**Kick-off memo: laser welding robot cell**

Small sheet-metal shops want to laser weld frames and housings in batches, but can't engineer a cell themselves. We will build one: a robot arm that carries a laser welding head over a fixture table, with laser and cooling included. Dealers sell, install and service it, 200 a year.

**Work**
- Table at least 1,300 × 900 mm, 28 mm holes on a 100 mm grid, top 600 to 800 mm above the floor. It carries 10 kN, even over one corner.
- Arm reach at least 1,500 mm from its upright axis to the wrist. Payload 20 kg, head included, on an ISO 9409-1-63-4-M6 flange.
- 2 kW fibre laser, QBH plug. Weave at least 4 mm wide at 200 Hz, to bridge poor gaps.
- The nozzle returns to within 0.1 mm.
- The operator sees the joint from outside the customer's laser enclosure.

**Site**
- All of it, arm parked, within 3.0 × 2.3 m and 2,000 kg, on floors up to 5 mm out of level.
- Dealers take laser and cooling away for repair through an 800 mm door.
- 380 V three phase; 9.5 kW for the laser side. The robot controller is bought separately and stands outside this project.
- Two shifts, with dust and spatter. The head's protective glass is changed within five minutes, optics undisturbed.
- ISO 10218-1 and EN 60204-1. The arm holds its position without power. An open enclosure door stops arm and beam.

**Cost**
Dealers will pay about €75,000. Build cost must stay under €50,000, without the controller.

**Means**
We have lathes, machining centres, sheet-metal, welding and painting shops, printers and an assembly hall. Outside we use foundries, forges, moulders, extruders, gear cutters, hardeners, platers and board makers, and the usual drive, optics and switchgear catalogues.

---

**What the table's corners ask of the arm**

The table is a catalogue size, 1,500 × 1,000 mm. The arm stands behind it and the cabinet at one end, so the front and the other end stay open for loading. Its waist axis is 1,510 mm behind the front edge, and the front corners lie √(750² + 1,510²) = 1,686 mm away. From a short end, at the same clearance, the far corners would be about 2,070 mm away.

The links give 150 + 770 + 805 = 1,725 mm to the wrist, and the nozzle hangs 158 mm further out. An arm of exactly 1,500 mm would reach 1,658 mm and miss the corners.

**Keeping table and arm together on a poor floor**

Bolting table and pedestal separately to the floor would save weight, but any settling would move the seam. Both stand on one steel plate, 1,700 × 2,000 × 25 mm. It weighs 667 kg, and takes a third of the mass limit.

Nine M20 feet level it. The middle one is set from above through a hole, because nobody can reach that far under the plate. With the plate raised 5 mm, the outer feet still have 17 mm of thread.

With the load at the table's very corner, 50 mm outside the leg both ways, that leg carries at most 10.9 kN plus its share of the table, 12.1 kN in all. That is 8.1 MPa in a 100 × 5 mm tube. The nearest foot is 90 mm away, so the plate bends by at most 1.1 kN m: 130 MPa on a strip only 100 mm wide, less the foot's M20 hole. S235 of this thickness yields at 225 MPa.

The pedestal is a welded box, 400 × 320 mm with 10 mm walls. Its depth lets the arm's M16 holes pass 4 mm inside the walls.

**Six drives sized for holding, not only for moving**

Two shifts mean that the outstretched arm must be held by rated torque, not peak. With estimated masses of 32, 32, 16 and 4 kg for lower arm, elbow, forearm and wrist, and 20 kg at the flange, the shoulder holds about 940 N m. A 9.5 N m motor through 145.6:1, at 80%, gives 1,100 N m. The elbow holds about 270 N m and has 360.

The bend axis has 47 N m, which carries 20 kg with its centre within about 230 mm of that axis. The twist axis has 24 N m, or 20 kg at 122 mm. Head and bracket, 7 kg some 220 mm from the bend axis, ask only 15 N m.

Motors on the waist and elbow axes would block the cables. There the motor stands aside, and a spur pair drives a hollow cycloidal reducer with a 42 mm cable way. The roll axis has a hollow strain wave unit. The shoulder reducer is solid, which saves a gear pair, so a cast duct takes the cables round it. Belts let the wrist motors sit back in the forearm.

The waist reducer's bearings are rated for 2,450 N m of tilt, and 4,900 in a shock. I estimate 2,370 N m on a 0.4 s ramp and 3,530 at the shoulder's peak torque, both still to be tested. All six motors have spring brakes.

**Links that are light, but still hold their bolts**

The links beyond the shoulder are sand-cast A356, with a 7 mm wall in the lower arm. Steel at that wall would weigh 2.9 times as much. Die-casting tools would not pay at 200 a year. Sand casting asks for draft, cored rooms and milled seats. Base and turret are cast iron, since their weight loads neither shoulder nor elbow.

Sixteen M10 screws, each tightened to 40 kN, hold the lower arm to its reducer. Their heads alone would press the aluminium with 377 MPa. An 8 mm steel ring under them brings this to about 120 MPa. Friction then carries 16 × 40 kN × 0.15 × 55 mm = 5,280 N m, against a drive peak of 3,060.

**Stopping an arm that overruns**

Shoulder and elbow meet polyurethane pads. I let the waist turn ±180°, which a fixed stop can't allow, so its nose pushes a sliding dog 21 mm either way. Behind each buffer an aluminium cup bears the drive's push and folds in an overrun. A spring stop would be reusable, but its force rises from zero. For the same peak force it needs twice the cup's 24 mm of travel, and there are only 40 mm behind the buffer.

**A seam wider than the beam**

Weaving 4 mm at 200 Hz is beyond a robot arm. Two scanner mirrors in the head do it. At ±0.36° they swing the beam 200 × tan 0.72° = 2.5 mm each way behind the 200 mm lens. A splitter turns the laser down to the nozzle and lets a camera look along the beam.

The head is six milled aluminium blocks. One housing would need deep crossing bores and couldn't be opened at one lens. Dowels and diamond pins locate the scanner, collimator and splitter blocks. The nozzle slides ±8 mm to set it to the focus. The protective glass sits in a drawer below the lens, held by two M3 screws.

**Laser and cooling that can leave the cell**

A laser on the base plate would shorten its leads, but couldn't be rolled out. It gets a cabinet on four castors, two braked, 600 mm wide. The chiller stands at the bottom, the source on a shelf, the switchgear above. Body and panels are 2 mm sheet, laser-cut and bent, so there are no press tools. The floor is 5 mm.

Source, chiller and controls take 6.5 + 2.8 + 0.2 = 9.5 kW. The busiest phase carries about 10 A for the source and 12 A for the chiller, behind a 32 A main switch. Two contactors in series cut the source. A guard relay stops arm and beam when a door opens, but leaves the power on.

**Leads that twist and leads that bend**

Motor cables run inside the arm, clipped in each link, so each joint twists only its own length. Their two base sockets are keyed differently. Fibre, water, gas and head leads share a 40 mm conduit outside, since the fibre must not be twisted in a narrow bore. Its rings open, so the fibre is laid in with its plug on.

**Order of building and service**

Plate, feet, pedestal and table come first. Waist, turret, shoulder and lower arm follow; the elbow is built on the bench with its motors. Then come forearm, wrist, cables and covers. Zero holes in neighbouring links take a gauge. The switchgear is fitted to its plate on the bench and screwed into the cabinet. A rear hatch and openings behind the side panels reach the hoses.

**Check against the brief**

- Table: met, 1,500 × 1,000 mm, top at 700 mm. 10 kN: met in legs and plate; the bought table's own strength and deflection are to be tested.
- Reach: met, 1,725 mm. Flange: met, four M6 on a 63 mm circle, with a 40 mm recess and a 6 mm dowel. Payload: 20 kg is held at rated torque within the load distances above; moving it at full speed is to be tested.
- Laser: met, 2 kW with a QBH socket. Weave: met, 5 mm, with scanners rated for 300 Hz.
- Return within 0.1 mm: to be tested.
- View of the joint: met. The camera alone shows nothing outside the enclosure, so a lead takes its picture to a screen, which comes boxed and which the dealer hangs there. The tip's 8 mm mouth leaves the whole 5 mm weave in sight; how clear it stays in the weld's glare is to be tested. The screen's place is on the customer's wall, so the model has only its lead.
- Floor space: met, 2,626 × about 2,130 mm, with the conduit's loop behind the plate. Mass: about 1,800 kg, to be weighed.
- Floor 5 mm out: met by the plate's feet, missed by the cabinet; its castors can't be levelled, so it may rock. Before release it needs a screw-down foot beside each of its two front castors. How that is held in the 5 mm floor and locked, clear of the castors' swing and of the chiller above, must still be worked out, and the model doesn't have it. 800 mm door: met, 600 mm.
- Supply: 380 V, met. The 9.5 kW is reached with nothing to spare, and the controls' 0.2 kW in it is an estimate: their data sheets must be summed and the draw measured. The arm's motors add 5.8 kW through their own controller.
- Two-shift life, sealing against dust and the five-minute glass change: to be tested.
- Holding without power: brakes on all axes, to be tested. Door stop and both standards: designed for, to be tested.
- Cost: not costed, so staying under €50,000 isn't shown; quotes and working hours must be added up before release. Catalogue drives and table, two motor types each used twice, sand castings and untooled sheet serve it.

Weak spots: the waist bearings have little margin on a hard ramp, and at the shoulder's peak torque they rely on their shock rating. That rating doesn't cover peaks that recur, so this stays open: either the controller gets a limit on the shoulder's torque and ramps that keeps the tilt under 2,450 N m, still to be worked out, or the waist needs a larger reducer. A folded cup must be renewed. With the nozzle turned outward, the elbow's limit leaves about 30 mm of the table's rear edge out of reach at the middle; the head must be turned round there. The conduit has no clamp at the head, and the controller must keep the arm within its slack. If it snags, the fibre can tear and its 2 kW start a fire, so the source is bought with a monitoring wire in the fibre's cable, and cuts the beam as soon as that breaks; this is to be tested. Keeping the pull off the plug is missed so far: before release the head bracket must get a clamp. It has to grip the conduit above the place where the leads branch off, 220 mm over the bracket. Its stiffness, the fibre's bend below it and its room beside the turning forearm must still be worked out, and the model doesn't have it. How far the conduit's everyday pull moves the nozzle belongs in the 0.1 mm test.

design.py (build123d, millimetres) builds the pieces and their assembly, and ends with product, the parts list, where each made piece names the folder of its shop programs. Its other words: bodies: what moves as one, the first standing still; joins: how the copies of a body hold; joints: a tree, each at 0 in the pose drawn; stops: copies that meet at the end of a range; couples: gears, screws, belts and cables; followers: pushed along until they touch; cables: drawn only; order: each copy with the way it comes from, and how far; show: about six seconds of the product at work; pushed: stays until it is moved on; carries: the load of its use; yearly: how many are made in a year; spec: the ratings, loads, sizes and flows of such a product; drives: what moves each axis; tools: tool points with their payload. Part 1 of 6:

FILE: design.py
"""Laser welding robot cell: a six-axis arm on a pedestal, a fixture table, and the laser's cabinet."""

import math
from functools import cache
from typing import NamedTuple

from build123d import *


# ---------------------------------------------------------------- main sizes
WAIST_Y, FOOT_Z = 1510, 595  # the arm's foot, from the table's front edge and from the floor
SHOULDER_OUT, SHOULDER_UP = 150, 465
LOWER_ARM, FOREARM, WRIST = 770, 805, 95
LEAN, FOLD, ROLL, BEND = 19, 101.5, -3, 59.5

TABLE_L, TABLE_W, TABLE_H, TABLE_TOP, TABLE_T = 1500, 1000, 200, 700, 25
GRID, GRID_HOLE = 100, 28  # system 28 fixture grid
PLATE_L, PLATE_W, PLATE_T, PLATE_TOP, PLATE_FRONT = 1700, 2000, 25, 150, -120
CABINET_X, CABINET_Y = -1476, 12
CABINET_W, CABINET_D, CABINET_LOW, CABINET_TOP, SHEET = 550, 1150, 108, 1162, 2

X, Y, Z = Vector(1, 0, 0), Vector(0, 1, 0), Vector(0, 0, 1)
ON_X, ON_Y, ON_Z = Plane.YZ, Plane.ZX, Plane.XY  # sketches in (y, z), (z, x) and (x, y)
CUT = Mode.SUBTRACT
PITCH = {3: 0.5, 4: 0.7, 5: 0.8, 6: 1, 8: 1.25, 10: 1.5, 12: 1.75, 16: 2, 20: 2.5, 24: 3}
CLEARANCE = {3: 3.4, 4: 4.5, 5: 5.5, 6: 6.6, 8: 9, 10: 11, 12: 13.5, 16: 17.5}
CAP_HEAD = {3: (5.5, 2.5), 4: (7, 3), 5: (8.5, 4), 6: (10, 5), 8: (13, 6), 10: (16, 8), 12: (18, 10), 16: (24, 14)}  # ISO 4762: head, key
COUNTERBORE = {4: 8, 5: 10, 6: 11, 8: 14}
SUNK_HEAD = {6: (13.44, 4), 8: (17.92, 5), 16: (33.6, 10)}  # ISO 10642: head, key


# ---------------------------------------------------------------- sketches and features
def polar(r, degrees, about=(0, 0)):
    return about[0] + r * math.cos(math.radians(degrees)), about[1] + r * math.sin(math.radians(degrees))


def ring(pcd, count, start=0, about=(0, 0)):
    return [polar(pcd / 2, start + 360 * k / count, about) for k in range(count)]


def grid(us, vs):
    return [(u, v) for u in us for v in vs]


def rect(u0, u1, v0, v1, r=0):
    return [(u0, v0, r), (u1, v0, r), (u1, v1, r), (u0, v1, r)]


def bevelled(u0, u1, v0, v1, c):
    return [(u0 + c, v0), (u1 - c, v0), (u1, v0 + c), (u1, v1 - c), (u1 - c, v1), (u0 + c, v1), (u0, v1 - c), (u0, v0 + c)]


def corners(points):
    """For each corner (u, v, radius) of a closed outline: the corner, the ways to its neighbours, and its radius."""
    spots = [Vector(p[0], p[1]) for p in points]
    return [(p, (spots[k - 1] - p).normalized(), (spots[(k + 1) % len(spots)] - p).normalized(), points[k][2] if len(points[k]) > 2 else 0) for k, p in enumerate(spots)]


def outline(points):
    """A sketch of straight lines with rounded corners."""
    arcs = []
    for p, a, b, r in corners(points):
        half = math.radians(a.get_angle(b)) / 2
        arcs.append((p + a * (r / math.tan(half)), p + (a + b).normalized() * (r / math.sin(half) - r), p + b * (r / math.tan(half))) if r else (p, p, p))
    edges = []
    for arc, following in zip(arcs, arcs[1:] + arcs[:1]):
        if arc[0] != arc[2]:
            edges.append(Edge.make_three_point_arc(*arc))
        if (following[0] - arc[2]).length > 1e-5:
            edges.append(Edge.make_line(arc[2], following[0]))
    return Face(Wire(edges))


def inset(points, by):
    """The outline drawn inward by so much."""
    sense = math.copysign(1, sum(a[0] * b[1] - a[1] * b[0] for a, b in zip(points, points[1:] + points[:1])))
    out = []
    for p, a, b, r in corners(points):
        convex = math.copysign(1, sense * b.cross(a).Z)
        q = p + (a + b).normalized() * (convex * by / math.sin(math.radians(a.get_angle(b)) / 2))
        out.append((q.X, q.Y, max(r - convex * by, 1) if r else 0))
    return out


def pad(points, plane, low, high, mode=Mode.ADD):
    return extrude(plane.offset(low) * outline(points), amount=high - low, dir=plane.z_dir, mode=mode)


def boss(d, plane, low, high, at=((0, 0),), mode=Mode.ADD):
    discs = [plane.offset(low) * Pos(u, v) * Face(Wire.make_circle(d / 2)) for u, v in at]
    return extrude(discs, amount=high - low, dir=plane.z_dir, mode=mode)


def turn(profile, plane=ON_Z, mode=Mode.ADD):
    """Revolves a profile of (radius, height, corner radius) about the plane's normal."""
    return revolve(plane * Rot(90, 0, 0) * outline(profile), Axis(plane.origin, plane.z_dir), mode=mode)


def drafted(points, plane, levels, mode=Mode.ADD):
    """A pad with draft: levels are (height, inset)."""
    return loft([plane.offset(h) * outline(inset(points, by)) for h, by in levels], ruled=True, mode=mode)


def eased(height, by, r, way=1):
    """Levels that round the edge of a drafted pad where it ends."""
    return [(height - way * r * (1 - math.sin(a)), by + r * (1 - math.cos(a))) for a in (0, math.pi / 6, math.pi / 3, math.pi / 2)]


def shifted(plane, at):
    return Plane(plane.from_local_coords((*at, 0)), plane.x_dir, plane.z_dir)


class Holes(NamedTuple):
    """Equal holes. They begin at `at` and run against `way`; `spot` clears a screw's head above them."""
    at: tuple
    way: Vector
    d: float
    depth: float
    pitch: float = 0
    through: bool = False
    spot: tuple = ()
    lead: float = 0
    screw: int = 0


def places(plane, height, points):
    return tuple(plane.from_local_coords((u, v, height)) for u, v in points)


def clear(m, plane, seat, far, points, sunk=0):
    """Clearance holes from the face that the heads bear on to the far face."""
    way = plane.z_dir * math.copysign(1, seat - far)
    return Holes(places(plane, seat, points), way, CLEARANCE[m], abs(seat - far), 0, True, (COUNTERBORE[m], sunk) if sunk else (), 0, m)


def tapped(m, plane, face, end, points, through=False, pitch=0):
    return Holes(places(plane, face, points), plane.z_dir * math.copysign(1, face - end), m, abs(face - end), pitch or PITCH[m], through, (), 0, m)


def seat(d, plane, face, end, at=((0, 0),), through=False, lead=0.5):
    """A bore with its lead-in."""
    return Holes(places(plane, face, at), plane.z_dir * math.copysign(1, face - end), d, abs(face - end), 0, through, (), lead)


def plain(d, plane, face, end, at=((0, 0),), through=False):
    return seat(d, plane, face, end, at, through, 0)


def beneath(screws, depth, gap=0, through=False):
    """The tapped holes that the screws of a set of clearance holes go into."""
    return Holes(tuple(p - screws.way * (screws.depth + gap) for p in screws.at), screws.way, screws.screw, depth, PITCH[screws.screw], through, (), 0, screws.screw)


def carried(place, holes):
    """The same holes, in the coordinates of the piece that `place` lies in."""
    way = (place * Pos(holes.way)).position - place.position
    return holes._replace(at=tuple((place * Pos(p)).position for p in holes.at), way=way)


def zero_hole(at, way):
    """Each axis has a reamed hole in both of its links. At zero the two lie in one plane, and a forked gauge goes in."""
    return Holes((Vector(at),), Vector(way), 4, 6)


def drill(*sets):
    for h in sets:
        r, rise = h.d / 2, 0.5 if h.screw else 0  # a countersink runs out above the head
        mouth = [(r, 0), (h.spot[0] / 2, 0), (h.spot[0] / 2, h.spot[1]), (0, h.spot[1])] if h.spot else [(r, -h.lead), (r + h.lead + rise, rise), (0, rise)] if h.lead else [(r, 0), (0, 0)]
        tool = Solid.revolve(Rot(90, 0, 0) * outline([(0, -h.depth), (r, -h.depth), *mouth]), 360, Axis.Z)
        add([Plane(p, z_dir=h.way) * tool for p in h.at], mode=CUT)


def threads(*sets, male=False):
    return [{"male": male, "d": h.d, "pitch": h.pitch, "from": list(p), "to": list(p - h.way * h.depth)} for h in sets for p in h.at]


def folded(path, t, r):
    """The section of a bent sheet: `path` is one face, the metal lies to its left, r is the inside radius."""
    spots = [Vector(*p) for p in path]
    ways = [(b - a).normalized() for a, b in zip(spots, spots[1:])]
    near, far = [], []
    for k, p in enumerate(spots):
        a, b = ways[max(k - 1, 0)], ways[min(k, len(ways) - 1)]
        left, q = a.cross(b).Z, p + Z.cross(a + b) * (t / (1 + a.dot(b)))
        inner = r[k - 1] if isinstance(r, tuple) and left else r
        near.append((p.X, p.Y, (inner + t if left > 0 else inner) if left else 0))
        far.append((q.X, q.Y, (inner if left > 0 else inner + t) if left else 0))
    return near + far[::-1]


def flank(module, teeth, r, backlash):
    """Half the angle of an involute tooth at radius r."""
    base = module * teeth / 2 * math.cos(math.radians(20))
    pressure = math.acos(min(base / r, 1))
    return math.degrees((math.pi / 2 - backlash / module) / teeth + math.tan(math.radians(20)) - math.radians(20) - math.tan(pressure) + pressure)


def spur(module, teeth, backlash=0.06):
    """A spur gear's sketch, with a tooth on +x."""
    pitch = module * teeth / 2
    root, tip = pitch - 1.25 * module, pitch + module
    low = max(root, pitch * math.cos(math.radians(20)))
    edges = []
    for k in range(teeth):
        at = lambda r, side, n=k: Vector(*polar(r, 360 * n / teeth + side * flank(module, teeth, r, backlash)))
        rise = (low, (low + tip) / 2, tip)
        edges += [Edge.make_three_point_arc(*(at(r, -1) for r in rise)), Edge.make_line(at(tip, -1), at(tip, 1)), Edge.make_three_point_arc(*(at(r, 1) for r in rise[::-1]))]
        gap = [at(low, 1), *([at(root, 1), at(root, -1, k + 1)] if low > root else []), at(low, -1, k + 1)]
        edges += [Edge.make_line(a, b) for a, b in zip(gap, gap[1:])]
    return Face(Wire(edges))


# ---------------------------------------------------------------- bought drives
class Servo(NamedTuple):
    """AC servo motor with brake and absolute encoder. The flange lies on z = 0 and the shaft points down."""
    side: float
    flange: float
    body: float
    cap: float
    spigot: float
    pcd: float
    screw: int
    shaft: float
    reach: float
    key: float
    end_screw: int

    def holes(self):
        return clear(self.screw, ON_Z, self.flange, 0, ring(self.pcd, 4, 45))

    def keyway(self):
        """Depth of a hub's keyway from the axis, after DIN 6885."""
        return self.shaft / 2 + self.key / 2 - 0.2

    def key_top(self):
        return self.keyway() - 0.2

    def end_hole(self):
        return tapped(self.end_screw, ON_Z, -self.reach, 3 * self.end_screw - self.reach, [(0, 0)])


MAIN_SERVO = Servo(130, 13, 164, 38, 110, 145, 8, 22, 44, 6, 8)
ELBOW_SERVO = Servo(80, 8, 125, 25, 70, 90, 6, 16, 30.5, 5, 6)
ROLL_SERVO = Servo(60, 8, 105, 20, 50, 70, 5, 14, 25.5, 5, 5)
WRIST_SERVO = Servo(60, 8, 88, 17, 50, 70, 4, 11, 20, 4, 0)
SHOULDER_LONG = 6  # of a servo's shaft
WRIST_SHAFT = WRIST_SERVO._replace(shaft=10, key=3)  # the wrist's other shafts


@cache
def servo_case(m):
    half, notch = m.side / 2, m.pcd / 2 / math.sqrt(2) - CAP_HEAD[m.screw][0] / 2 - 1
    quarter = [(half, notch, 2), (notch, notch, m.screw), (notch, half, 2)]
    cross = [(u * c - v * s, u * s + v * c, r) for c, s in ((1, 0), (0, 1), (-1, 0), (0, -1)) for u, v, r in quarter]
    with BuildPart() as case:
        pad(rect(-half, half, -half, half, m.side / 12), ON_Z, 0, m.flange)
        turn([(0, -3), (m.spigot / 2 - 0.5, -3), (m.spigot / 2 - 0.02, -2.5), (m.spigot / 2 - 0.02, 0), (0, 0)])
        pad(cross, ON_Z, m.flange, m.body)
        turn([(0, m.body), (0.44 * m.side, m.body), (0.44 * m.side, m.body + m.cap / 4, 2), (0.3 * m.side, m.body + m.cap / 4), (0.3 * m.side, m.body + m.cap, 3), (0, m.body + m.cap)])
        if m is MAIN_SERVO:  # power and encoder plugs
            pad(rect(-20, 20, -half - 14, -half + 1, 3), ON_Z, 70, 112)
            turn([(0, 76), (16, 76, 3), (16, 135), (13, 135), (13, 178, 2), (0, 178)], shifted(ON_Z, (0, -half - 26)))
            pad(rect(-13, 13, -half + 2, -0.25 * m.side, 3), ON_Z, m.body + 6, m.body + 32)
        else:
            pad(rect(-9, 9, -half, -0.25 * m.side, 2), ON_Z, m.body, m.body + m.cap - 3)
        drill(m.holes())
        boss(m.shaft + 6.4, ON_Z, -3, m.flange + 4, mode=CUT)
        boss(0.5 * m.side + 1, ON_Z, m.flange + 4, m.body - 10, mode=CUT)
    return case.part


@cache
def servo_rotor(m):
    r = m.shaft / 2
    with BuildPart() as rotor:
        turn([(0, -m.reach), (r - 0.5, -m.reach), (r, 0.5 - m.reach), (r, -SHOULDER_LONG), (r + 3, -SHOULDER_LONG), (r + 3, m.flange + 4.3), (m.side / 4, m.flange + 4.3), (m.side / 4, m.body - 10.3), (0, m.body - 10.3)])
        pad(rect(2 - m.reach, -SHOULDER_LONG - 2, r - 2, m.key_top()), ON_Y, -m.key / 2, m.key / 2)
        if m.end_screw:
            drill(m.end_hole())
    return rotor.part


# Cycloidal reducers: the carrier's face lies on z = 0, the input looks up.
CYCLO_CARRIER, CYCLO_FLANGE, CYCLO_SPIGOT, CYCLO_BORE = 150, 218, 180, 50
CYCLO_LIP, CYCLO_SEAT, CYCLO_BACK, CYCLO_INPUT = 6, 28, 60, 70
CYCLO_PILOT = 3
O_RING_AT = 38
FACE_CORD, FACE_RECESS = 3, 2.3  # an O-ring in a recess seals each hollow carrier's face inside its screws, squeezed by 23%
GREASE_WAYS = plain(10, ON_Z, 0, 44, ring(72, 3), through=True)  # the cranks' bores let grease through a hollow carrier
SLEEVE_D, SLEEVE_BORE = 80, 54
GEAR_SCREWS = clear(5, ON_Z, CYCLO_INPUT + 6, CYCLO_INPUT, ring(67, 6), sunk=6)
SLEEVE_TAPS = beneath(GEAR_SCREWS, 13)
HOLLOW_RATIO, SHOULDER_RATIO = 36.75, 145.6


class Cyclo(NamedTuple):
    carrier: float
    flange: float
    spigot: float
    case_pcd: float
    carrier_pcd: float
    carrier_screws: int
    hollow: bool

    def screws(self):
        return clear(8, ON_Z, CYCLO_LIP + 9, CYCLO_SEAT, ring(self.case_pcd, 12, 15), sunk=9)

    def spots(self):
        return ring(self.carrier_pcd, self.carrier_screws, 180 / self.carrier_screws)

    def taps(self):
        return tapped(10, ON_Z, 0, 20, self.spots())

    def o_ring(self):
        return self.spigot - 6, 3.5

    def recess(self):
        return self.carrier_pcd - 20

    def face_ring(self):
        return self.recess() - 2 * FACE_CORD, FACE_CORD


# The waist's bearings take 2450 N m of tilt, and 4900 in a shock. Stretched out with 20 kg the arm asks 1170 at rest, 2370 on a 0.4 s ramp, and 3530 at the shoulder's peak.
WAIST_CYCLO = Cyclo(170, 250, 200, 226, 130, 12, True)
SHOULDER_CYCLO = Cyclo(CYCLO_CARRIER, CYCLO_FLANGE, CYCLO_SPIGOT, 198, 110, 16, False)
ELBOW_CYCLO = SHOULDER_CYCLO._replace(carrier_screws=8, hollow=True)


@cache
def cyclo_case(c):
    out, spigot, bore = c.flange / 2, c.spigot / 2 - 0.04, c.carrier / 2 + 0.3
    web = [(SLEEVE_D / 2 + 0.2, CYCLO_BACK), (SLEEVE_D / 2 + 0.2, 51), (bore, 51)] if c.hollow else [(bore, CYCLO_BACK)]
    with BuildPart() as case:
        turn([(bore, CYCLO_LIP), (out - 1, CYCLO_LIP), (out, CYCLO_LIP + 1), (out, CYCLO_SEAT), (spigot, CYCLO_SEAT), (spigot, CYCLO_BACK - 1), (spigot - 1, CYCLO_BACK), *web, (bore, 36), (bore + 5, 36), (bore + 5, 20), (bore, 20)])
        turn(rect(c.spigot / 2 - 2.75, c.spigot / 2, O_RING_AT - 2.35, O_RING_AT + 2.35), mode=CUT)  # squeezes the ring by a fifth
        drill(c.screws())
    return case.part


@cache
def cyclo_carrier(c):
    out = c.carrier / 2 - 0.02
    inside = [(45.3, 50.7), (45.3, 43.7), (CYCLO_BORE / 2, 43.7), (CYCLO_BORE / 2, 0)] if c.hollow else [(17.3, 50.7), (17.3, 12), (0, 12), (0, 0)]
    with BuildPart() as carrier:
        turn([(out - 0.5, 0), (out, 0.5), (out, 20.2), (out + 5, 20.2), (out + 5, 35.8), (out, 35.8), (out, 50.7), *inside])
        if c.hollow:
            drill(GREASE_WAYS)
        else:
            boss(54, ON_Z, 50.7, 58, ring(89, 3, 90))  # the three crank gears
        drill(c.taps())
    return carrier.part


def make_hollow_reducer_input():
    with BuildPart() as sleeve:
        turn([(SLEEVE_BORE / 2, 44), (45, 44), (45, 50.7), (SLEEVE_D / 2 - 0.01, 50.7), (SLEEVE_D / 2 - 0.01, CYCLO_INPUT), (SLEEVE_BORE / 2, CYCLO_INPUT)])
        drill(SLEEVE_TAPS)
    return sleeve.part


def keyed_bore(m, low, high):
    boss(m.shaft, ON_Z, low, high, mode=CUT)
    pad(rect(0, m.keyway(), -m.key / 2, m.key / 2), ON_Z, low, high, CUT)


DRAW_SCREW = clear(8, ON_Z, 20.3, 30, [(0, 0)], sunk=8)


def make_shoulder_reducer_input():
    top = CYCLO_INPUT + 1
    with BuildPart() as gear:
        turn([(0, 12.3), (17, 12.3), (17, 60), (19, 60), (19, top), (0, top)])
        keyed_bore(MAIN_SERVO, 30, top)
        drill(DRAW_SCREW)
    return gear.part


# Hollow strain wave unit, size 32: the flange seats on z = 0, the output looks up.
WAVE_OD, WAVE_BODY, WAVE_DEPTH, WAVE_OUT, WAVE_END, WAVE_INPUT, WAVE_OUTPUT, ROLL_RATIO = 142, 115, 32.5, 25, -39.5, 54, 97, 50
WAVE_SCREWS = clear(5, ON_Z, 11, 0, ring(132, 12, 15))
WAVE_OUT_RING, WAVE_IN_RING = ring(72, 12), ring(45, 6)
WAVE_OUT_TAPS = tapped(5, ON_Z, WAVE_OUT, WAVE_OUT - 7.5, WAVE_OUT_RING)
WAVE_IN_TAPS = tapped(4, ON_Z, WAVE_END, WAVE_END + 6, WAVE_IN_RING)


def make_roll_reducer_case():
    r = WAVE_BODY / 2 - 0.02
    with BuildPart() as case:
        turn([(22.3, -WAVE_DEPTH), (r - 0.8, -WAVE_DEPTH), (r, 0.8 - WAVE_DEPTH), (r, 0), (WAVE_OD / 2, 0), (WAVE_OD / 2, 11), (r, 11), (r, WAVE_OUT - 3), (WAVE_OUTPUT / 2 + 0.3, WAVE_OUT - 3), (WAVE_OUTPUT / 2 + 0.3, 2), (22.3, 2)])
        drill(WAVE_SCREWS)
    return case.part


def make_roll_reducer_output():
    with BuildPart() as disc:
        turn(rect(22.3, WAVE_OUTPUT / 2 - 0.02, 2.3, WAVE_OUT))
        drill(WAVE_OUT_TAPS)
    return disc.part


def make_roll_reducer_input():
    with BuildPart() as shaft:
        turn([(18, WAVE_END), (WAVE_INPUT / 2 - 0.01, WAVE_END), (WAVE_INPUT / 2 - 0.01, -WAVE_DEPTH - 0.4), (22, -WAVE_DEPTH - 0.4), (22, WAVE_OUT - 1), (18, WAVE_OUT - 1)])
        drill(WAVE_IN_TAPS)
    return shaft.part


class WristUnit(NamedTuple):
    """Strain wave unit, size 20, with an input shaft: the output's face lies on z = 0, the shaft points up."""
    output: float
    flange: tuple
    screws: Holes
    taps: Holes
    shoulder: float
    tip: float
    ratio: int


UNIT_BODY, UNIT_LONG, BEND_RING, TWIST_RING = 72, 34, ring(36, 8), ring(51, 8, 22.5)
BEND_UNIT = WristUnit(54, (88, 28, 34), clear(4, ON_Z, 34, 28, ring(80, 6)), tapped(5, ON_Z, 0, 10, BEND_RING), 34.5, 48, 100)
TWIST_UNIT = WristUnit(64, (94, 3, 13), clear(4, ON_Z, 7.5, 13, ring(82, 8, 22.5), sunk=4.5), tapped(4, ON_Z, 0, 9, TWIST_RING), 57, 72, 50)


def unit_case(u):
    r, bore = UNIT_BODY / 2 - 0.02, u.output / 2 + 0.3
    with BuildPart() as case:
        turn([(bore, 3), (r, 3), (r, UNIT_LONG), (7.2, UNIT_LONG), (7.2, 26), (20.3, 26), (20.3, 14.3), (bore, 14.3)])
        turn(rect(r - 1, u.flange[0] / 2, *u.flange[1:]))
        drill(u.screws)
    return case.part


def unit_output(u):
    with BuildPart() as disc:
        turn([(0, 0), (u.output / 2 - 0.5, 0), (u.output / 2 - 0.02, 0.5), (u.output / 2 - 0.02, 14), (0, 14)])
        drill(u.taps)
    return disc.part


def unit_input(u):
    with BuildPart() as shaft:
        turn([(0, 14.4), (20, 14.4), (20, 25.7), (7, 25.7), (7, u.shoulder), (5, u.shoulder), (5, u.tip - 0.5), (4.5, u.tip), (0, u.tip)])
        pad(rect(u.shoulder + 2, u.tip - 2, 3, WRIST_SHAFT.key_top()), ON_Y, -WRIST_SHAFT.key / 2, WRIST_SHAFT.key / 2)
    return shaft.part


# T5 pulleys and belts, 10 wide. Each pulley and mitre gear is keyed, with a set screw on the key.
PULLEY_TEETH, PULLEY_R, PULLEY_LONG, BELT_PITCH, BELT_W = 20, 15.5, 14, 5, 10
PULLEY_TAP = tapped(4, ON_X, PULLEY_R, 4, [(0, PULLEY_LONG / 2)], through=True)


def make_pulley(shaft):
    step = 360 / PULLEY_TEETH
    rim = [polar(r, step * (k + 0.5) + a) for k in range(PULLEY_TEETH) for r, a in ((PULLEY_R, -5.8), (PULLEY_R - 1.7, -3.6), (PULLEY_R - 1.7, 3.6), (PULLEY_R, 5.8))]
    with BuildPart() as pulley:
        pad(rim, ON_Z, 1, PULLEY_LONG - 1)
        boss(36, ON_Z, 0, 1)
        boss(36, ON_Z, PULLEY_LONG - 1, PULLEY_LONG)
        keyed_bore(shaft, 0, PULLEY_LONG)
        drill(PULLEY_TAP._replace(at=(PULLEY_TAP.at[0] + X,), depth=PULLEY_TAP.depth + 1))
    return pulley.part


def make_belt(centres):
    """Round two pulleys, at the origin and at x = centres."""
    lap = PULLEY_TEETH * BELT_PITCH / 2

    def spot(s, r):
        if s >= centres + lap:
            u, v = spot(s - centres - lap, r)
            return centres - u, -v
        return (s, r) if s <= centres else polar(r, 90 - 180 * (s - centres) / lap, (centres, 0))

    count = round(2 * (centres + lap) / BELT_PITCH)
    teeth = [spot(BELT_PITCH * (k + 0.5) + s, PULLEY_R - h) for k in range(count) for s, h in ((-1.3, -0.02), (-0.7, 1.2), (0.7, 1.2), (1.3, -0.02))]
    back = PULLEY_R + 1.1
    with BuildPart() as belt:
        pad(rect(-back, centres + back, -back, back, back), ON_Z, -BELT_W / 2, BELT_W / 2)
        pad(teeth, ON_Z, -BELT_W / 2, BELT_W / 2, CUT)
    return belt.part


# Stock mitre gear: the cones' apex is the origin, the hub looks up.
MITRE_MODULE, MITRE_TEETH, MITRE_BACK = 1.5, 20, 28
MITRE_TAP = tapped(4, ON_X, 10, 4, [(0, 22.5)], through=True)


def make_mitre_gear():
    pitch = MITRE_MODULE * MITRE_TEETH / 2
    cone = pitch * math.sqrt(2)
    heights = [h * MITRE_MODULE for h in (-1.25, -0.4, 0.3, 1.05)]
    side = [(math.tan(math.pi / 4 + math.atan(h / cone)), math.sqrt(2) * flank(MITRE_MODULE, MITRE_TEETH * math.sqrt(2), cone + h, 0.14)) for h in heights]
    rim = [(slope, 360 * k / MITRE_TEETH + a) for k in range(MITRE_TEETH) for slope, a in [(s, -a) for s, a in side] + side[::-1]]
    with BuildPart() as gear:
        loft([ON_Z.offset(z) * outline([polar(slope * z, a) for slope, a in rim]) for z in (9, 18)], ruled=True)
        turn([(0, 12), (9.4, 12), (11.4, 10), (16.05, 13.95), (12.5, 17.5), (0, 17.5)], mode=Mode.INTERSECT)
        turn([(0, 17), (10, 17), (10, MITRE_BACK - 1), (6.5, MITRE_BACK - 1), (6.5, MITRE_BACK), (0, MITRE_BACK)])
        keyed_bore(WRIST_SHAFT, 9, MITRE_BACK)
        drill(MITRE_TAP)
    return gear.part


def bearing_ring(bore, outside, wide, outer):
    inner_top, outer_low = bore / 2 + 0.16 * (outside - bore), bore / 2 + 0.18 * (outside - bore)
    with BuildPart() as race:
        turn(rect(outer_low, outside / 2, 0, wide) if outer else rect(bore / 2, inner_top, 0, wide))
    return race.part


@cache
def cap_screw(m, length):
    head, key = CAP_HEAD[m]
    with BuildPart() as screw:
        turn([(0, -length), (0.4 * m, -length), (m / 2, 0.1 * m - length), (m / 2, 0), (head / 2, 0), (head / 2, 0.9 * m), (head / 2 - 0.1 * m, m), (0, m)])
        pad(ring(key / math.cos(math.pi / 6), 6), ON_Z, 0.45 * m, m, CUT)
    return screw.part


@cache
def button_screw(m, length):
    head, high, key = {3: (5.7, 1.65, 2), 4: (7.6, 2.2, 2.5), 5: (9.5, 2.75, 3), 6: (10.5, 3.3, 4), 8: (14, 4.4, 5)}[m]
    with BuildPart() as screw:
        turn([(0, -length), (0.4 * m, -length), (m / 2, 0.1 * m - length), (m / 2, 0), (head / 2, 0), (head / 2, 0.3 * high), (0.7 * key, high), (0, high)])
        pad(ring(key / math.cos(math.pi / 6), 6), ON_Z, 0.3 * high, high, CUT)
    return screw.part


@cache
def sunk_screw(m, length):
    head, key = SUNK_HEAD[m]
    with BuildPart() as screw:
        turn([(0, -length), (0.4 * m, -length), (m / 2, 0.1 * m - length), (m / 2, (m - head) / 2), (head / 2, 0), (0, 0)])
        pad(ring(key / math.cos(math.pi / 6), 6), ON_Z, -0.4 * m, 0, CUT)
    return screw.part


@cache
def set_screw(m, length):
    with BuildPart() as screw:
        turn([(0, -length), (0.3 * m, -length), (m / 2, 0.2 * m - length), (m / 2, 0), (0, 0)])
        pad(ring(0.58 * m, 6), ON_Z, -0.45 * m, 0, CUT)
    return screw.part


@cache
def make_ring(bore, outside, high):
    """Washers, seals and other plain rings."""
    with BuildPart() as part:
        turn(rect(bore / 2, outside / 2, 0, high))
    return part.part


@cache
def make_o_ring(bore, cord):
    with BuildPart() as part:
        Torus((bore + cord) / 2, cord / 2)
    return part.part


@cache
def make_weld_stud():
    """ISO 13918 PT, M6 x 12."""
    with BuildPart() as part:
        turn([(0, 0), (3.75, 0), (3.75, 1), (2.7, 1), (2.7, 2), (3, 2), (3, 11.4), (2.4, 12), (0, 12)])
    return part.part


@cache
def make_nut(m, flats, high):
    with BuildPart() as nut:
        pad(ring(flats / math.cos(math.pi / 6), 6), ON_Z, 0, high)
        boss(m, ON_Z, 0, high, mode=CUT)
    return nut.part


def make_gland(m, bore, long=10):
    with BuildPart() as gland:
        turn([(0, -long), (m / 2, -long), (m / 2, 0), (0.55 * m, 0), (0.55 * m, m, 0.2 * m), (0, m)])
        pad(ring(1.35 * m, 6), ON_Z, 0, 0.25 * m)
        boss(bore, ON_Z, -long, m, mode=CUT)
    return gland.part


def make_screw_plug():
    with BuildPart() as plug:
        turn([(0, -8), (5, -8), (5, 0), (7, 0), (7, 3, 1), (0, 3)])
        pad(ring(5.8, 6), ON_Z, -2, 3, CUT)
    return plug.part


DRAIN_M, DRAIN_LONG = 8, 8  # grease leaves waist and elbow on the output's side, from the recess under the carrier


def drain(plane, rim, r, at):
    """A plugged way from the rim to that radius, where it ends flat."""
    return plain(DRAIN_M - 1, plane, rim, r, [at]), tapped(DRAIN_M, plane, rim, rim - DRAIN_LONG - 4, [at], pitch=1)


def make_stop_pad(d, high, m, stud):
    with BuildPart() as buffer:
        turn([(0, -stud), (m / 2, -stud), (m / 2, 0), (d / 2, 0), (d / 2, high, 3), (0, high)])
    return buffer.part


# Cushioned clips hold the harness in each link. The screw stands on the origin, and the bundle runs along y.
CLIP_OUT, CLIP_BAND, CLIP_W, CLIP_TAB = 21, 1.5, 12, 3
CLIP_SCREW = clear(5, ON_Z, CLIP_TAB, 0, [(0, 0)])
BUNDLE, MAIN_BUNDLE, WRIST_BUNDLE = 18, 22, 14
SPACER, SHORT_SPACER, LONG_SPACER = (5.3, 12), 30, 60


def make_harness_clip(bore):
    with BuildPart() as clip:
        boss(bore + 2 * CLIP_BAND, ON_Y, -CLIP_W / 2, CLIP_W / 2, [(CLIP_TAB / 2, CLIP_OUT)])
        pad(rect(-CLIP_W / 2, CLIP_OUT, -CLIP_W / 2, CLIP_W / 2), ON_Z, 0, CLIP_TAB)
        boss(bore, ON_Y, -CLIP_W / 2, CLIP_W / 2, [(CLIP_TAB / 2, CLIP_OUT)], CUT)
        drill(CLIP_SCREW)
    return clip.part


CLIP_UP = 18
CLIP_NUT = tapped(5, ON_Z, 0, 9, [(0, 0)])


def make_wrist_harness_clip():
    with BuildPart() as clip:
        boss(WRIST_BUNDLE + 2 * CLIP_BAND, ON_Y, -CLIP_W / 2, CLIP_W / 2, [(CLIP_UP, 0)])
        pad(ring(11.5, 6), ON_Z, 0, CLIP_UP)
        boss(WRIST_BUNDLE, ON_Y, -CLIP_W / 2, CLIP_W / 2, [(CLIP_UP, 0)], CUT)
        drill(CLIP_NUT)
    return clip.part


def make_shaft_seal(shaft, bore, wide):
    return make_ring(shaft - min(0.8, shaft / 20), bore + 0.2, wide)


# ---------------------------------------------------------------- base and waist (z from the arm's foot)
BASE_TOP, BASE_BORE, BASE_REAR, FOOT_SQUARE, FOOT_SEAT = 150, 200, 320, 276, 24
BASE_ROWS = [(0, 149, 76), (25, 143, 70), (50, 136, 26), (75, 131, 10), (100, 128, 4), (125, 126, 1), (150, 125, 0)]  # height, radius, corner lobes
FOOT_BOLTS = clear(16, ON_Z, FOOT_SEAT, 0, grid(*[(-FOOT_SQUARE / 2, FOOT_SQUARE / 2)] * 2))._replace(d=18, spot=(40, 40))
WAIST_RING_TOP, WAIST_CARRIER = 165, 168
WAIST_RING = clear(8, ON_Z, WAIST_RING_TOP, BASE_TOP, ring(234, 20, 9))
PANEL_T = 4
PANEL_SCREWS = clear(5, ON_Y, BASE_REAR + PANEL_T, BASE_REAR, grid((28, 102, 176), (-96, 96)))
BASE_WINDOW = rect(40, 165, -85, 85, 15)
BASE_PLUG = tapped(10, ON_Y, -127, -100, [(112, 0)], through=True, pitch=1)._replace(spot=(18, 6))
BASE_PIN_LONG = 24
BASE_DOWELS = plain(10, ON_Z, 0, BASE_PIN_LONG / 2 + 0.2, [(-112, -112), (112, 112)])  # for a round dowel and a diamond pin, captive between the holes' floors
BOX_TOP = 192
BOX_TAPS = tapped(6, ON_Z, BOX_TOP - 1, BOX_TOP - 10, grid((-95, 95), (208, 288)), through=True)._replace(spot=(14, 2))
# The waist's stop pushes a dog along a rod in the neck, so that it ends a degree past half a turn either way. There a buffer meets a crush cup, which bears the drive's
# 14 kN unharmed, and folds at 33 kN over 24 mm: that takes the 850 J of the stretched arm at full speed and load. A folded cup is renewed
DOG_Y, DOG_Z, DOG_ROD, DOG_TRAVEL, DOG_TOP, DOG_TOOTH, DOG_HUB, DOG_SIDE = 150, 129, 25, 21, 171, 9, (16, 20), 23  # tooth, hub and side from its middle
DOG_BUFFER, CUP_D, CUP_WALL, CUP_LONG = (DOG_ROD - 0.4, 38, 6), 32, 2.5, 40
CUP_AT = DOG_HUB[0] + DOG_TRAVEL + DOG_BUFFER[2]
POCKET_END, POCKET_FLOOR, NECK_TOP = CUP_AT + CUP_LONG, DOG_Z - DOG_HUB[1] - 1, BASE_TOP - 1
DOG_POCKET, NECK_HALF = rect(-POCKET_END, POCKET_END, DOG_Y - DOG_SIDE - 1, DOG_Y + DOG_SIDE + 1, 8), POCKET_END + 15
DOG_ROD_SEAT = plain(DOG_ROD, ON_X, NECK_HALF + 3, -NECK_HALF - 3, [(DOG_Y, DOG_Z)], through=True)
DOG_ROD_TAPS = tapped(6, ON_Z, NECK_TOP, DOG_Z + DOG_ROD / 2 - 0.5, grid((-POCKET_END - 7, POCKET_END + 7), [DOG_Y]), through=True)
BOX_FRONT, BOX_ROOM = 176, 189
BASE_EARTH_IN = tapped(6, ON_Y, BOX_ROOM, BOX_FRONT + 2, [(158, 60)], through=True)  # the earth points are kept free of paint
BASE_EARTH_OUT = tapped(6, ON_Y, BASE_REAR, BASE_REAR - 14, [(20, 115)])
BASE_HOLES = (FOOT_BOLTS, seat(BASE_BORE, ON_Z, BASE_TOP, BASE_TOP - 10), beneath(WAIST_RING, 21), beneath(PANEL_SCREWS, 12, through=True), BASE_PLUG,
              BASE_DOWELS, BOX_TAPS, DOG_ROD_SEAT, DOG_ROD_TAPS, BASE_EARTH_IN, BASE_EARTH_OUT, zero_hole((-126, 0, 138), -X))


def lobed(z, radius, lobe):
    spots = [Vector(*polar(radius + lobe * math.exp(-((a % 90 - 45) / 14) ** 2), a), z) for a in range(0, 360, 5)]
    return Face(Wire([Edge.make_spline(spots, periodic=True, parameters=list(range(73)))]))


@cache
def base_body():
    with BuildPart() as body:
        loft([lobed(*row) for row in BASE_ROWS[:2]], ruled=True)
        loft([lobed(*row) for row in BASE_ROWS[1:]])
        drafted(rect(-NECK_HALF, NECK_HALF, 60, 200, 10), ON_Z, [(0, -2.7), *eased(NECK_TOP, 0, 3)])
        drafted(rect(-130, 130, BOX_FRONT, BASE_REAR + 5, 20), ON_Z, [(0, 0), *eased(BOX_TOP, 3.4, 5)])
        drafted(DOG_POCKET, ON_Z, [(POCKET_FLOOR + 2, 3), (NECK_TOP, 2)], CUT)
    return body.part


@cache
def base_room():
    with BuildPart() as room:
        turn([(0, 0), (130, 0), (122, 55), (113, 100, 20), (97, 122, 10), (97, BASE_TOP), (0, BASE_TOP)])
        pad(rect(14, POCKET_FLOOR - 10, -86, 86, 12), ON_Y, 60, 200)
        pad([(60, 14), (128, 14), (128, 98, 6), (114, 108, 6), (108, 124, 4), (60, 124)], ON_X, -45, 45)  # the harness rises to its clips
        pad(rect(-116, 116, BOX_ROOM, BASE_REAR - 12, 12), ON_Z, 12, 182)
        pad(BASE_WINDOW, ON_Y, BASE_REAR - 14, BASE_REAR + 6)
    return room.part


def make_base():
    with BuildPart() as base:
        add(base_body())
        add(base_room(), mode=CUT)
        pad(rect(-10, 210, -140, 140), ON_Y, BASE_REAR, BASE_REAR + 10, CUT)
        pad(DOG_POCKET, ON_Z, POCKET_FLOOR, NECK_TOP, CUT)
        drill(*BASE_HOLES)
    return base.part


DOG_HALF = [(-DOG_HUB[1], DOG_HUB[0]), (DOG_HUB[1], DOG_HUB[0]), (DOG_HUB[1], DOG_TOOTH, 6), (DOG_TOP - DOG_Z, DOG_TOOTH, 2)]
WAIST_DOG = DOG_HALF + [(z, -x, *r) for z, x, *r in DOG_HALF[::-1]]
DOG_BORE = seat(DOG_ROD, ON_X, DOG_HUB[0], -DOG_HUB[0], through=True)
ROD_R, ROD_HALF = DOG_ROD / 2 - 0.03, NECK_HALF - 1
DOG_GUIDE = [(0, -ROD_HALF), (ROD_R - 1, -ROD_HALF), (ROD_R, 1 - ROD_HALF), (ROD_R, ROD_HALF - 1), (ROD_R - 1, ROD_HALF), (0, ROD_HALF)]
CUP_BORE = CUP_D / 2 - CUP_WALL
CRUSH_CUP = [(DOG_ROD / 2, 0), (CUP_D / 2, 0), (CUP_D / 2, CUP_LONG - 4), (CUP_D / 2 - 1, CUP_LONG), (CUP_BORE, CUP_LONG), (CUP_BORE, 3), (DOG_ROD / 2, 3)]  # it begins to fold at its bevelled rim


def make_dog_guide():
    with BuildPart() as rod:
        turn(DOG_GUIDE)
    return rod.part


def make_waist_dog():
    with BuildPart() as dog:
        pad(WAIST_DOG, ON_Y, -DOG_SIDE, DOG_SIDE)
        drill(DOG_BORE)
    return dog.part


def make_crush_cup():
    with BuildPart() as cup:
        turn(CRUSH_CUP)
    return cup.part


SOCKETS, BASE_EARTH = [(75, -42), (75, 42)], (56, 0)  # one for the four upper servos, one for waist and shoulder
SOCKET_D = 36
SOCKET_CODINGS = (120, 160)  # degrees from each socket's first key to its second, so that neither takes the other's plug (ISO 10218-1 5.15)
BATTERY_POSTS = grid((113, 153), (-50, 50))
BATTERY_POST_HOLES = plain(4.2, ON_Y, BASE_REAR + PANEL_T, BASE_REAR, BATTERY_POSTS, through=True)


def make_connector_plate():
    with BuildPart() as plate:
        pad(rect(18, 186, -106, 106, 8), ON_Y, BASE_REAR, BASE_REAR + PANEL_T)
        boss(SOCKET_D + 0.4, ON_Y, BASE_REAR, BASE_REAR + PANEL_T, SOCKETS, CUT)
        drill(PANEL_SCREWS, BATTERY_POST_HOLES)
    return plate.part


def make_socket(coding):
    with BuildPart() as socket:
        turn([(0, -22), (SOCKET_D / 2, -22), (SOCKET_D / 2, 0), (24, 0), (24, 4), (19, 4), (19, 22), (16, 22), (16, 8), (0, 8)])
        for angle in (0, coding):
            pad(rect(14, 17, -1.5, 1.5), ON_Z.rotated((0, 0, angle)), 8, 21)  # its keys
    return socket.part


TUBE_D, TUBE_BORE, TUBE_LONG, TUBE_PLAY = 48, 42, 123, 0.08
FLANGE_LOW = BASE_TOP - 6
WAIST_CARRIER_SCREWS = clear(10, ON_Z, FLANGE_LOW, WAIST_CARRIER, WAIST_CYCLO.spots())
WAIST_CLIP_TAPS = tapped(5, ON_Z, FLANGE_LOW, FLANGE_LOW + 12, grid((-34, 34), [80]))
WAIST_FLANGE = [(TUBE_D / 2 + 0.5, FLANGE_LOW), (BASE_BORE / 2 - 0.8, FLANGE_LOW), (BASE_BORE / 2 - 0.03, FLANGE_LOW + 0.8), (BASE_BORE / 2 - 0.03, BASE_TOP), (125, BASE_TOP), (125, WAIST_RING_TOP - 1), (124, WAIST_RING_TOP),
                (108, WAIST_RING_TOP), (108, WAIST_CARRIER + CYCLO_PILOT), (WAIST_CYCLO.carrier / 2 + 0.5, WAIST_CARRIER + CYCLO_PILOT), (WAIST_CYCLO.carrier / 2, WAIST_CARRIER + CYCLO_PILOT - 0.5), (WAIST_CYCLO.carrier / 2, WAIST_CARRIER),
                (WAIST_CYCLO.recess() / 2, WAIST_CARRIER), (WAIST_CYCLO.recess() / 2, WAIST_CARRIER - FACE_RECESS), (TUBE_D / 2, WAIST_CARRIER - FACE_RECESS), (TUBE_D / 2, FLANGE_LOW + 0.5)]
WAIST_DRAIN_R, WAIST_DRAIN_Z = 45, (BASE_TOP + WAIST_RING_TOP) / 2
WAIST_DRAIN = (*drain(ON_X, 125, WAIST_DRAIN_R - 3, (0, WAIST_DRAIN_Z)), plain(6, ON_Z, WAIST_CARRIER - FACE_RECESS, WAIST_DRAIN_Z, [(WAIST_DRAIN_R, 0)]))


def make_waist_flange():
    with BuildPart() as flange:
        turn(WAIST_FLANGE)
        drill(WAIST_RING, WAIST_CARRIER_SCREWS, WAIST_CLIP_TAPS, *WAIST_DRAIN)
    return flange.part


TUBE_CONE = 4  # leads a seal's lip on, after DIN 3760


def tube_profile(d, bore, long):
    """A cable tube with a collar under z = 0 and rounded mouths. Retaining compound holds it, and a lip seal runs on its hardened and ground end."""
    r = (d - TUBE_PLAY) / 2
    return [(bore / 2, -3, 2), (d / 2 + 3, -3), (d / 2 + 3, 0), (r, 0), (r, long - TUBE_CONE), (r - 1.75, long), (bore / 2, long, 0.6)]


CABLE_TUBE = tube_profile(TUBE_D, TUBE_BORE, TUBE_LONG)


def make_cable_tube():
    with BuildPart() as tube:
        turn(CABLE_TUBE)
    return tube.part


class Stage(NamedTuple):
    """A spur stage between a servo and its reducer."""
    module: float
    wheel: int
    pinion: int
    face: float
    servo: Servo

    def centres(self):
        return self.module * (self.wheel + self.pinion) / 2

    def pinion_blank(self):
        """In the servo's coordinates."""
        m, tip = self.servo, self.module * (self.pinion / 2 + 1)
        low, hub, r = -m.reach - 0.5, min(m.shaft / 2 + 5.5, tip - 2.5 * self.module), m.shaft / 2
        return [(r, low), (tip, low), (tip, low + self.face + 3), (hub, low + self.face + 3), (hub, -SHOULDER_LONG), (r + 0.5, -SHOULDER_LONG), (r, -SHOULDER_LONG - 0.5)]


# The gears are cut last, from 42CrMo4 tempered to 300 HB, so that no quench distorts them. At the drives' peaks the flanks bear 770 MPa at most, and the roots 300.
# A hardening shop gas-nitrides them
WAIST_STAGE, ELBOW_STAGE, ROLL_STAGE = Stage(1.5, 114, 46, 14, MAIN_SERVO), Stage(1, 115, 30, 14, ELBOW_SERVO), Stage(1, 72, 45, 10, ROLL_SERVO)


def centre_gear_blank(stage):
    low, tip = CYCLO_INPUT - 2, stage.module * (stage.wheel / 2 + 1)
    return [(SLEEVE_D / 2 + 0.5, low), (tip, low), (tip, low + stage.face), (SLEEVE_BORE / 2, low + stage.face), (SLEEVE_BORE / 2, CYCLO_INPUT), (SLEEVE_D / 2 + 0.04, CYCLO_INPUT), (SLEEVE_D / 2 + 0.04, low + 0.5)]


def toothed(blank, module, teeth):
    turn(blank)
    heights = [p[1] for p in blank]
    extrude(ON_Z.offset(min(heights)) * spur(module, teeth), amount=max(heights) - min(heights), dir=Z, mode=Mode.INTERSECT)


def centre_gear(stage):
    with BuildPart() as gear:
        toothed(centre_gear_blank(stage), stage.module, stage.wheel)
        drill(GEAR_SCREWS)
    return gear.part


def pinion(stage):
    with BuildPart() as gear:
        toothed(stage.pinion_blank(), stage.module, stage.pinion)
        keyed_bore(stage.servo, -stage.servo.reach - 1, 0)
    return gear.part


def make_waist_gear():
    return centre_gear(WAIST_STAGE)


def make_elbow_gear():
    return centre_gear(ELBOW_STAGE)


def make_waist_pinion():
    return pinion(WAIST_STAGE)


def make_elbow_pinion():
    return pinion(ELBOW_STAGE)


def make_roll_pinion():
    return pinion(ROLL_STAGE)


# ---------------------------------------------------------------- turret (z from the arm's foot)
TURRET_R, TURRET_LOW, MOTOR_PAD = 149, WAIST_CARRIER + CYCLO_SEAT, 280
SHOULDER = (-SHOULDER_OUT, SHOULDER_UP)
DRUM_FACE, SHOULDER_CARRIER = -43, -49
SHOULDER_MOTOR = SHOULDER_CARRIER + CYCLO_INPUT + 1 + SHOULDER_LONG
WAIST_MOTOR_ANGLE = 37
WAIST_MOTOR = polar(WAIST_STAGE.centres(), WAIST_MOTOR_ANGLE)
DRUM = [(-287, 602, 136), (-13, 602, 136), (-13, 410, 110), (-45, 335), (-45, 224), (-168, 224, 12), (-287, 412, 170)]
DRUM_LEVELS = [(DRUM_FACE, 3), (0, 0), (80, 9)]
HOOD = [(640, 27), (470, 62), (330, 79), (200, 74), (200, 100), (640, 100)]  # what the hood's rim leaves off, in (z, x)
WAIST_UNIT = Pos(0, 0, WAIST_CARRIER) * Rot(0, 0, WAIST_MOTOR_ANGLE)
SHOULDER_UNIT = Pos(SHOULDER_CARRIER, *SHOULDER) * Rot(0, 90, 0)
WAIST_SERVO_AT = Pos(*WAIST_MOTOR, MOTOR_PAD)
SHOULDER_SERVO_AT = Pos(SHOULDER_MOTOR, *SHOULDER) * Rot(90, 0, 0) * Rot(0, 90, 0)
DUCT_WALL = DRUM_FACE - 12
DUCT_SCREWS = clear(8, ON_X, DUCT_WALL, DRUM_FACE, [*grid([-63], (284, 305)), *grid([46], (280, 312))])  # the front pair stands inside the duct
CABLE_WAY, CABLE_MOUTH = rect(-88, 22, 272, 318, 10), rect(-52, 22, 272, 318, 10)
STAY_X, STAY_T, STAY_TOP, STAY_Y, STAY_RING = 19, 6, 540, 112, 490

STAY_SCREWS = clear(6, ON_Z, MOTOR_PAD + STAY_T, MOTOR_PAD, [(-18, STAY_Y + s) for s in (-12, 12)])
RING_T, RING_SPREAD = 12, (-12, 12)
STAY_RING_SCREWS = clear(4, ON_X, STAY_X + STAY_T, STAY_X, [(STAY_Y + s, STAY_RING + RING_T / 2) for s in RING_SPREAD])
WAIST_STOP_T, WAIST_STOP_Y, WAIST_STOP_W, TENON_W, TENON_H = 15, -138, 20, 24, 10
TENON_SLOT = rect(-TENON_W / 2 - 0.1, TENON_W / 2 + 0.1, WAIST_STOP_Y - 22, WAIST_STOP_Y + 16, 6)  # the stop's tenon takes the blow, and its screws only hold it up
STOP_SCREWS = clear(8, ON_Z, TURRET_LOW - WAIST_STOP_T, TURRET_LOW, grid((-26, 26), [WAIST_STOP_Y]))
TURRET_GLAND = tapped(32, ON_X, 72, 48, [(-128, 305)], through=True, pitch=1.5)._replace(spot=(50, 10))
WAIST_INLET = tapped(10, ON_Z, MOTOR_PAD, 252, [(0, 70)], through=True, pitch=1)
SHOULDER_PORTS = tapped(10, ON_X, SHOULDER_MOTOR, SHOULDER_MOTOR - 16, [polar(78, a, SHOULDER) for a in (90, 180)], through=True, pitch=1)  # the outlet at the top, the inlet in front
SEAL_D, SEAL_H, GEAR_ROOF, SHOULDER_ZERO = 62, 8, 254, -18
# The shoulder's pads stand on two lugs of the iron turret, which bear the 78 kN of an overrun at full speed and load
SHOULDER_RANGE, ELBOW_RANGE = (-105, 155), (-150, 163)
LUG_FRONT, LUG_REAR, PAD_X, PAD_R, SHOULDER_PAD = -46, 6, -86, 153, (40, 40)
LUG_END, LUG_DRAFT = PAD_X - SHOULDER_PAD[0] / 2 - 3, math.tan(math.radians(1))


def pad_seat(angle, face, way, draft=0):
    """The seat of a buffer that the lower arm's lug meets at that angle."""
    return Plane(Pos(0, *SHOULDER) * Rot(angle, 0, 0) * Plane((PAD_X, face + way * SHOULDER_PAD[1], PAD_R), Z, -way * Y - draft * X).location)


def seat_ends(*seat):
    return [(*tuple(pad_seat(*seat).from_local_coords((u, 0)))[1:], 2) for u in (24, -24)]


PAD_STOPS = ((SHOULDER_RANGE[1] + 1, LUG_FRONT, -1), (SHOULDER_RANGE[0] - 1, LUG_REAR, 1))
SHOULDER_PADS = tuple(tapped(8, pad_seat(*stop, LUG_DRAFT), 0, -17, [(0, 0)]) for stop in PAD_STOPS)
FRONT_LUG, REAR_LUG = [*seat_ends(*PAD_STOPS[0]), (-90, 312, 6), (-90, 240, 3), (-128, 240, 10)], [*seat_ends(*PAD_STOPS[1]), (-54, 372, 6), (-54, 331, 4), (7.5, 331, 4)]
TURRET_HOLES = (
    seat(WAIST_CYCLO.spigot, ON_Z, TURRET_LOW, WAIST_CARRIER + CYCLO_BACK + 1, lead=1), beneath(carried(WAIST_UNIT, WAIST_CYCLO.screws()), 23), beneath(STOP_SCREWS, 20),
    seat(SEAL_D, ON_Z, GEAR_ROOF, GEAR_ROOF + SEAL_H), plain(CYCLO_BORE + 2, ON_Z, GEAR_ROOF + SEAL_H, 274),
    seat(MAIN_SERVO.spigot, ON_Z, MOTOR_PAD, MOTOR_PAD - 6, [WAIST_MOTOR]), beneath(carried(WAIST_SERVO_AT, MAIN_SERVO.holes()), 18), beneath(STAY_SCREWS, 14), WAIST_INLET,
    seat(CYCLO_FLANGE + 2, ON_X, DRUM_FACE, SHOULDER_CARRIER + CYCLO_SEAT, [SHOULDER]), seat(CYCLO_SPIGOT, ON_X, SHOULDER_CARRIER + CYCLO_SEAT, SHOULDER_MOTOR - 16, [SHOULDER], lead=1),
    beneath(carried(SHOULDER_UNIT, SHOULDER_CYCLO.screws()), 23), beneath(DUCT_SCREWS, 19),
    seat(MAIN_SERVO.spigot, ON_X, SHOULDER_MOTOR, SHOULDER_MOTOR - 16, [SHOULDER], through=True), beneath(carried(SHOULDER_SERVO_AT, MAIN_SERVO.holes()), 16, through=True), TURRET_GLAND,
    SHOULDER_PORTS, *SHOULDER_PADS, zero_hole((-TURRET_R, 0, TURRET_LOW + 11), -X), zero_hole((-28, SHOULDER[0] + SHOULDER_ZERO, 611), Z))
HOOD_D = 228
TUBE_BOSS, TUBE_BOSS_OUT = rect(-26, 26, 258, MOTOR_PAD - 1, 4), SEAL_D / 2 + 4  # the wall round the cable tube's bore and its seal


@cache
def turret_body():
    with BuildPart() as drum:
        drafted(DRUM, ON_X, DRUM_LEVELS)
        pad(HOOD, ON_Y, -320, 20, CUT)
        drafted([(-232, 566), (-192, 612, 5), (-150, 612, 5), (-128, 590)], ON_X, [(DRUM_FACE, 2), (0, 0), (14, 3)])  # boss for the zero hole
    with BuildPart() as body:
        turn([(0, TURRET_LOW), (TURRET_R, TURRET_LOW), (TURRET_R, 258, 7), (0, 266)])
        add(drum.part)
        drafted(rect(-60, 60, 250, 338, 10), ON_X, [(DRUM_FACE, 1), (0, 0), (26, 1)])
        drafted(TUBE_BOSS, ON_X, [(0, 0), (TUBE_BOSS_OUT, 1)])
        loft([ON_X.offset(x) * outline(rect(4 + by, 142 - by, 256 + by, MOTOR_PAD, 0)) for x, by in ((-38, 1), (0, 0), (166, 3))], ruled=True)
        turn([(0, 212), (30, 212, 8), (48, 231, 14), (49, 262), (0, 262)], shifted(ON_Z, WAIST_MOTOR))
        for lug in (FRONT_LUG, REAR_LUG):
            drafted(lug, ON_X, [(x, (PAD_X - x) * LUG_DRAFT) for x in (LUG_END, 0)])
    return body.part


@cache
def turret_rooms():
    with BuildPart() as gears:
        boss(WAIST_CYCLO.spigot - 5, ON_Z, TURRET_LOW, 230)
        boss(CYCLO_SPIGOT, ON_Z, 230, GEAR_ROOF)
        turn([(0, 220), (16, 220), (40, 229), (40, MOTOR_PAD - 8), (52, MOTOR_PAD - 8), (52, MOTOR_PAD), (0, MOTOR_PAD)], shifted(ON_Z, WAIST_MOTOR))
    with BuildPart() as drum:
        seat_x = SHOULDER_CARRIER + CYCLO_SEAT
        turn([(0, DRUM_FACE), (107, DRUM_FACE), (107, seat_x - 2.5), (87, seat_x - 2.5), (87, SHOULDER_MOTOR - 18), (52, SHOULDER_MOTOR - 18), (52, SHOULDER_MOTOR), (HOOD_D / 2, SHOULDER_MOTOR), (HOOD_D / 2 + 2, 90), (0, 90)], shifted(ON_X, SHOULDER))
    with BuildPart() as way:
        pad(CABLE_MOUTH, ON_X, DRUM_FACE, 19)
        pad(CABLE_WAY, ON_X, -19, 19)
        pad(rect(-144, -60, 290, 320, 10), ON_X, -15, 54)
    return gears.part, drum.part, way.part


def make_turret():
    with BuildPart() as turret:
        add(turret_body())
        add(list(turret_rooms()), mode=CUT)
        pad(TENON_SLOT, ON_Z, TURRET_LOW, TURRET_LOW + TENON_H, CUT)
        drill(*TURRET_HOLES)
    return turret.part


WAIST_STOP_HALF = [(TURRET_LOW + TENON_H - 1, TENON_W / 2, 2), (TURRET_LOW, TENON_W / 2), (TURRET_LOW, 45), (TURRET_LOW - WAIST_STOP_T, 45, 2), (TURRET_LOW - WAIST_STOP_T, 15, 4),
                   (DOG_TOP + 2, DOG_TOOTH, 6), (BASE_TOP + 2, DOG_TOOTH, 2)]  # the nose meets the dog
WAIST_STOP = WAIST_STOP_HALF + [(z, -x, *r) for z, x, *r in WAIST_STOP_HALF[::-1]]


def make_waist_stop():
    with BuildPart() as block:
        pad(WAIST_STOP, ON_Y, WAIST_STOP_Y - WAIST_STOP_W / 2, WAIST_STOP_Y + WAIST_STOP_W / 2)
        drill(STOP_SCREWS)
    return block.part


def make_conduit_stay():
    with BuildPart() as stay:
        pad(folded([(MOTOR_PAD + STAY_T, -32), (MOTOR_PAD + STAY_T, STAY_X), (STAY_TOP, STAY_X), (STAY_TOP, 125)], STAY_T, 9), ON_Y, STAY_Y - 24, STAY_Y + 24)
        drill(STAY_SCREWS, STAY_RING_SCREWS)
    return stay.part


# The duct takes the harness under the lower arm to the shoulder axis.
EAR_OUT, EAR_IN, EAR_COVER = -234, -204, 4
EAR = [(-250, 565, 99), (-50, 565, 99), (-50, 400, 60), (32, 326, 12), (32, 262, 10), (-132, 262, 20), (-250, 415, 130)]
TROUGH, TROUGH_STEP = [(-86, 326, 10), (31, 318, 10), (31, 263, 10), (-110, 263, 10)], LUG_END - 4  # clears the lower arm while that squeezes either pad
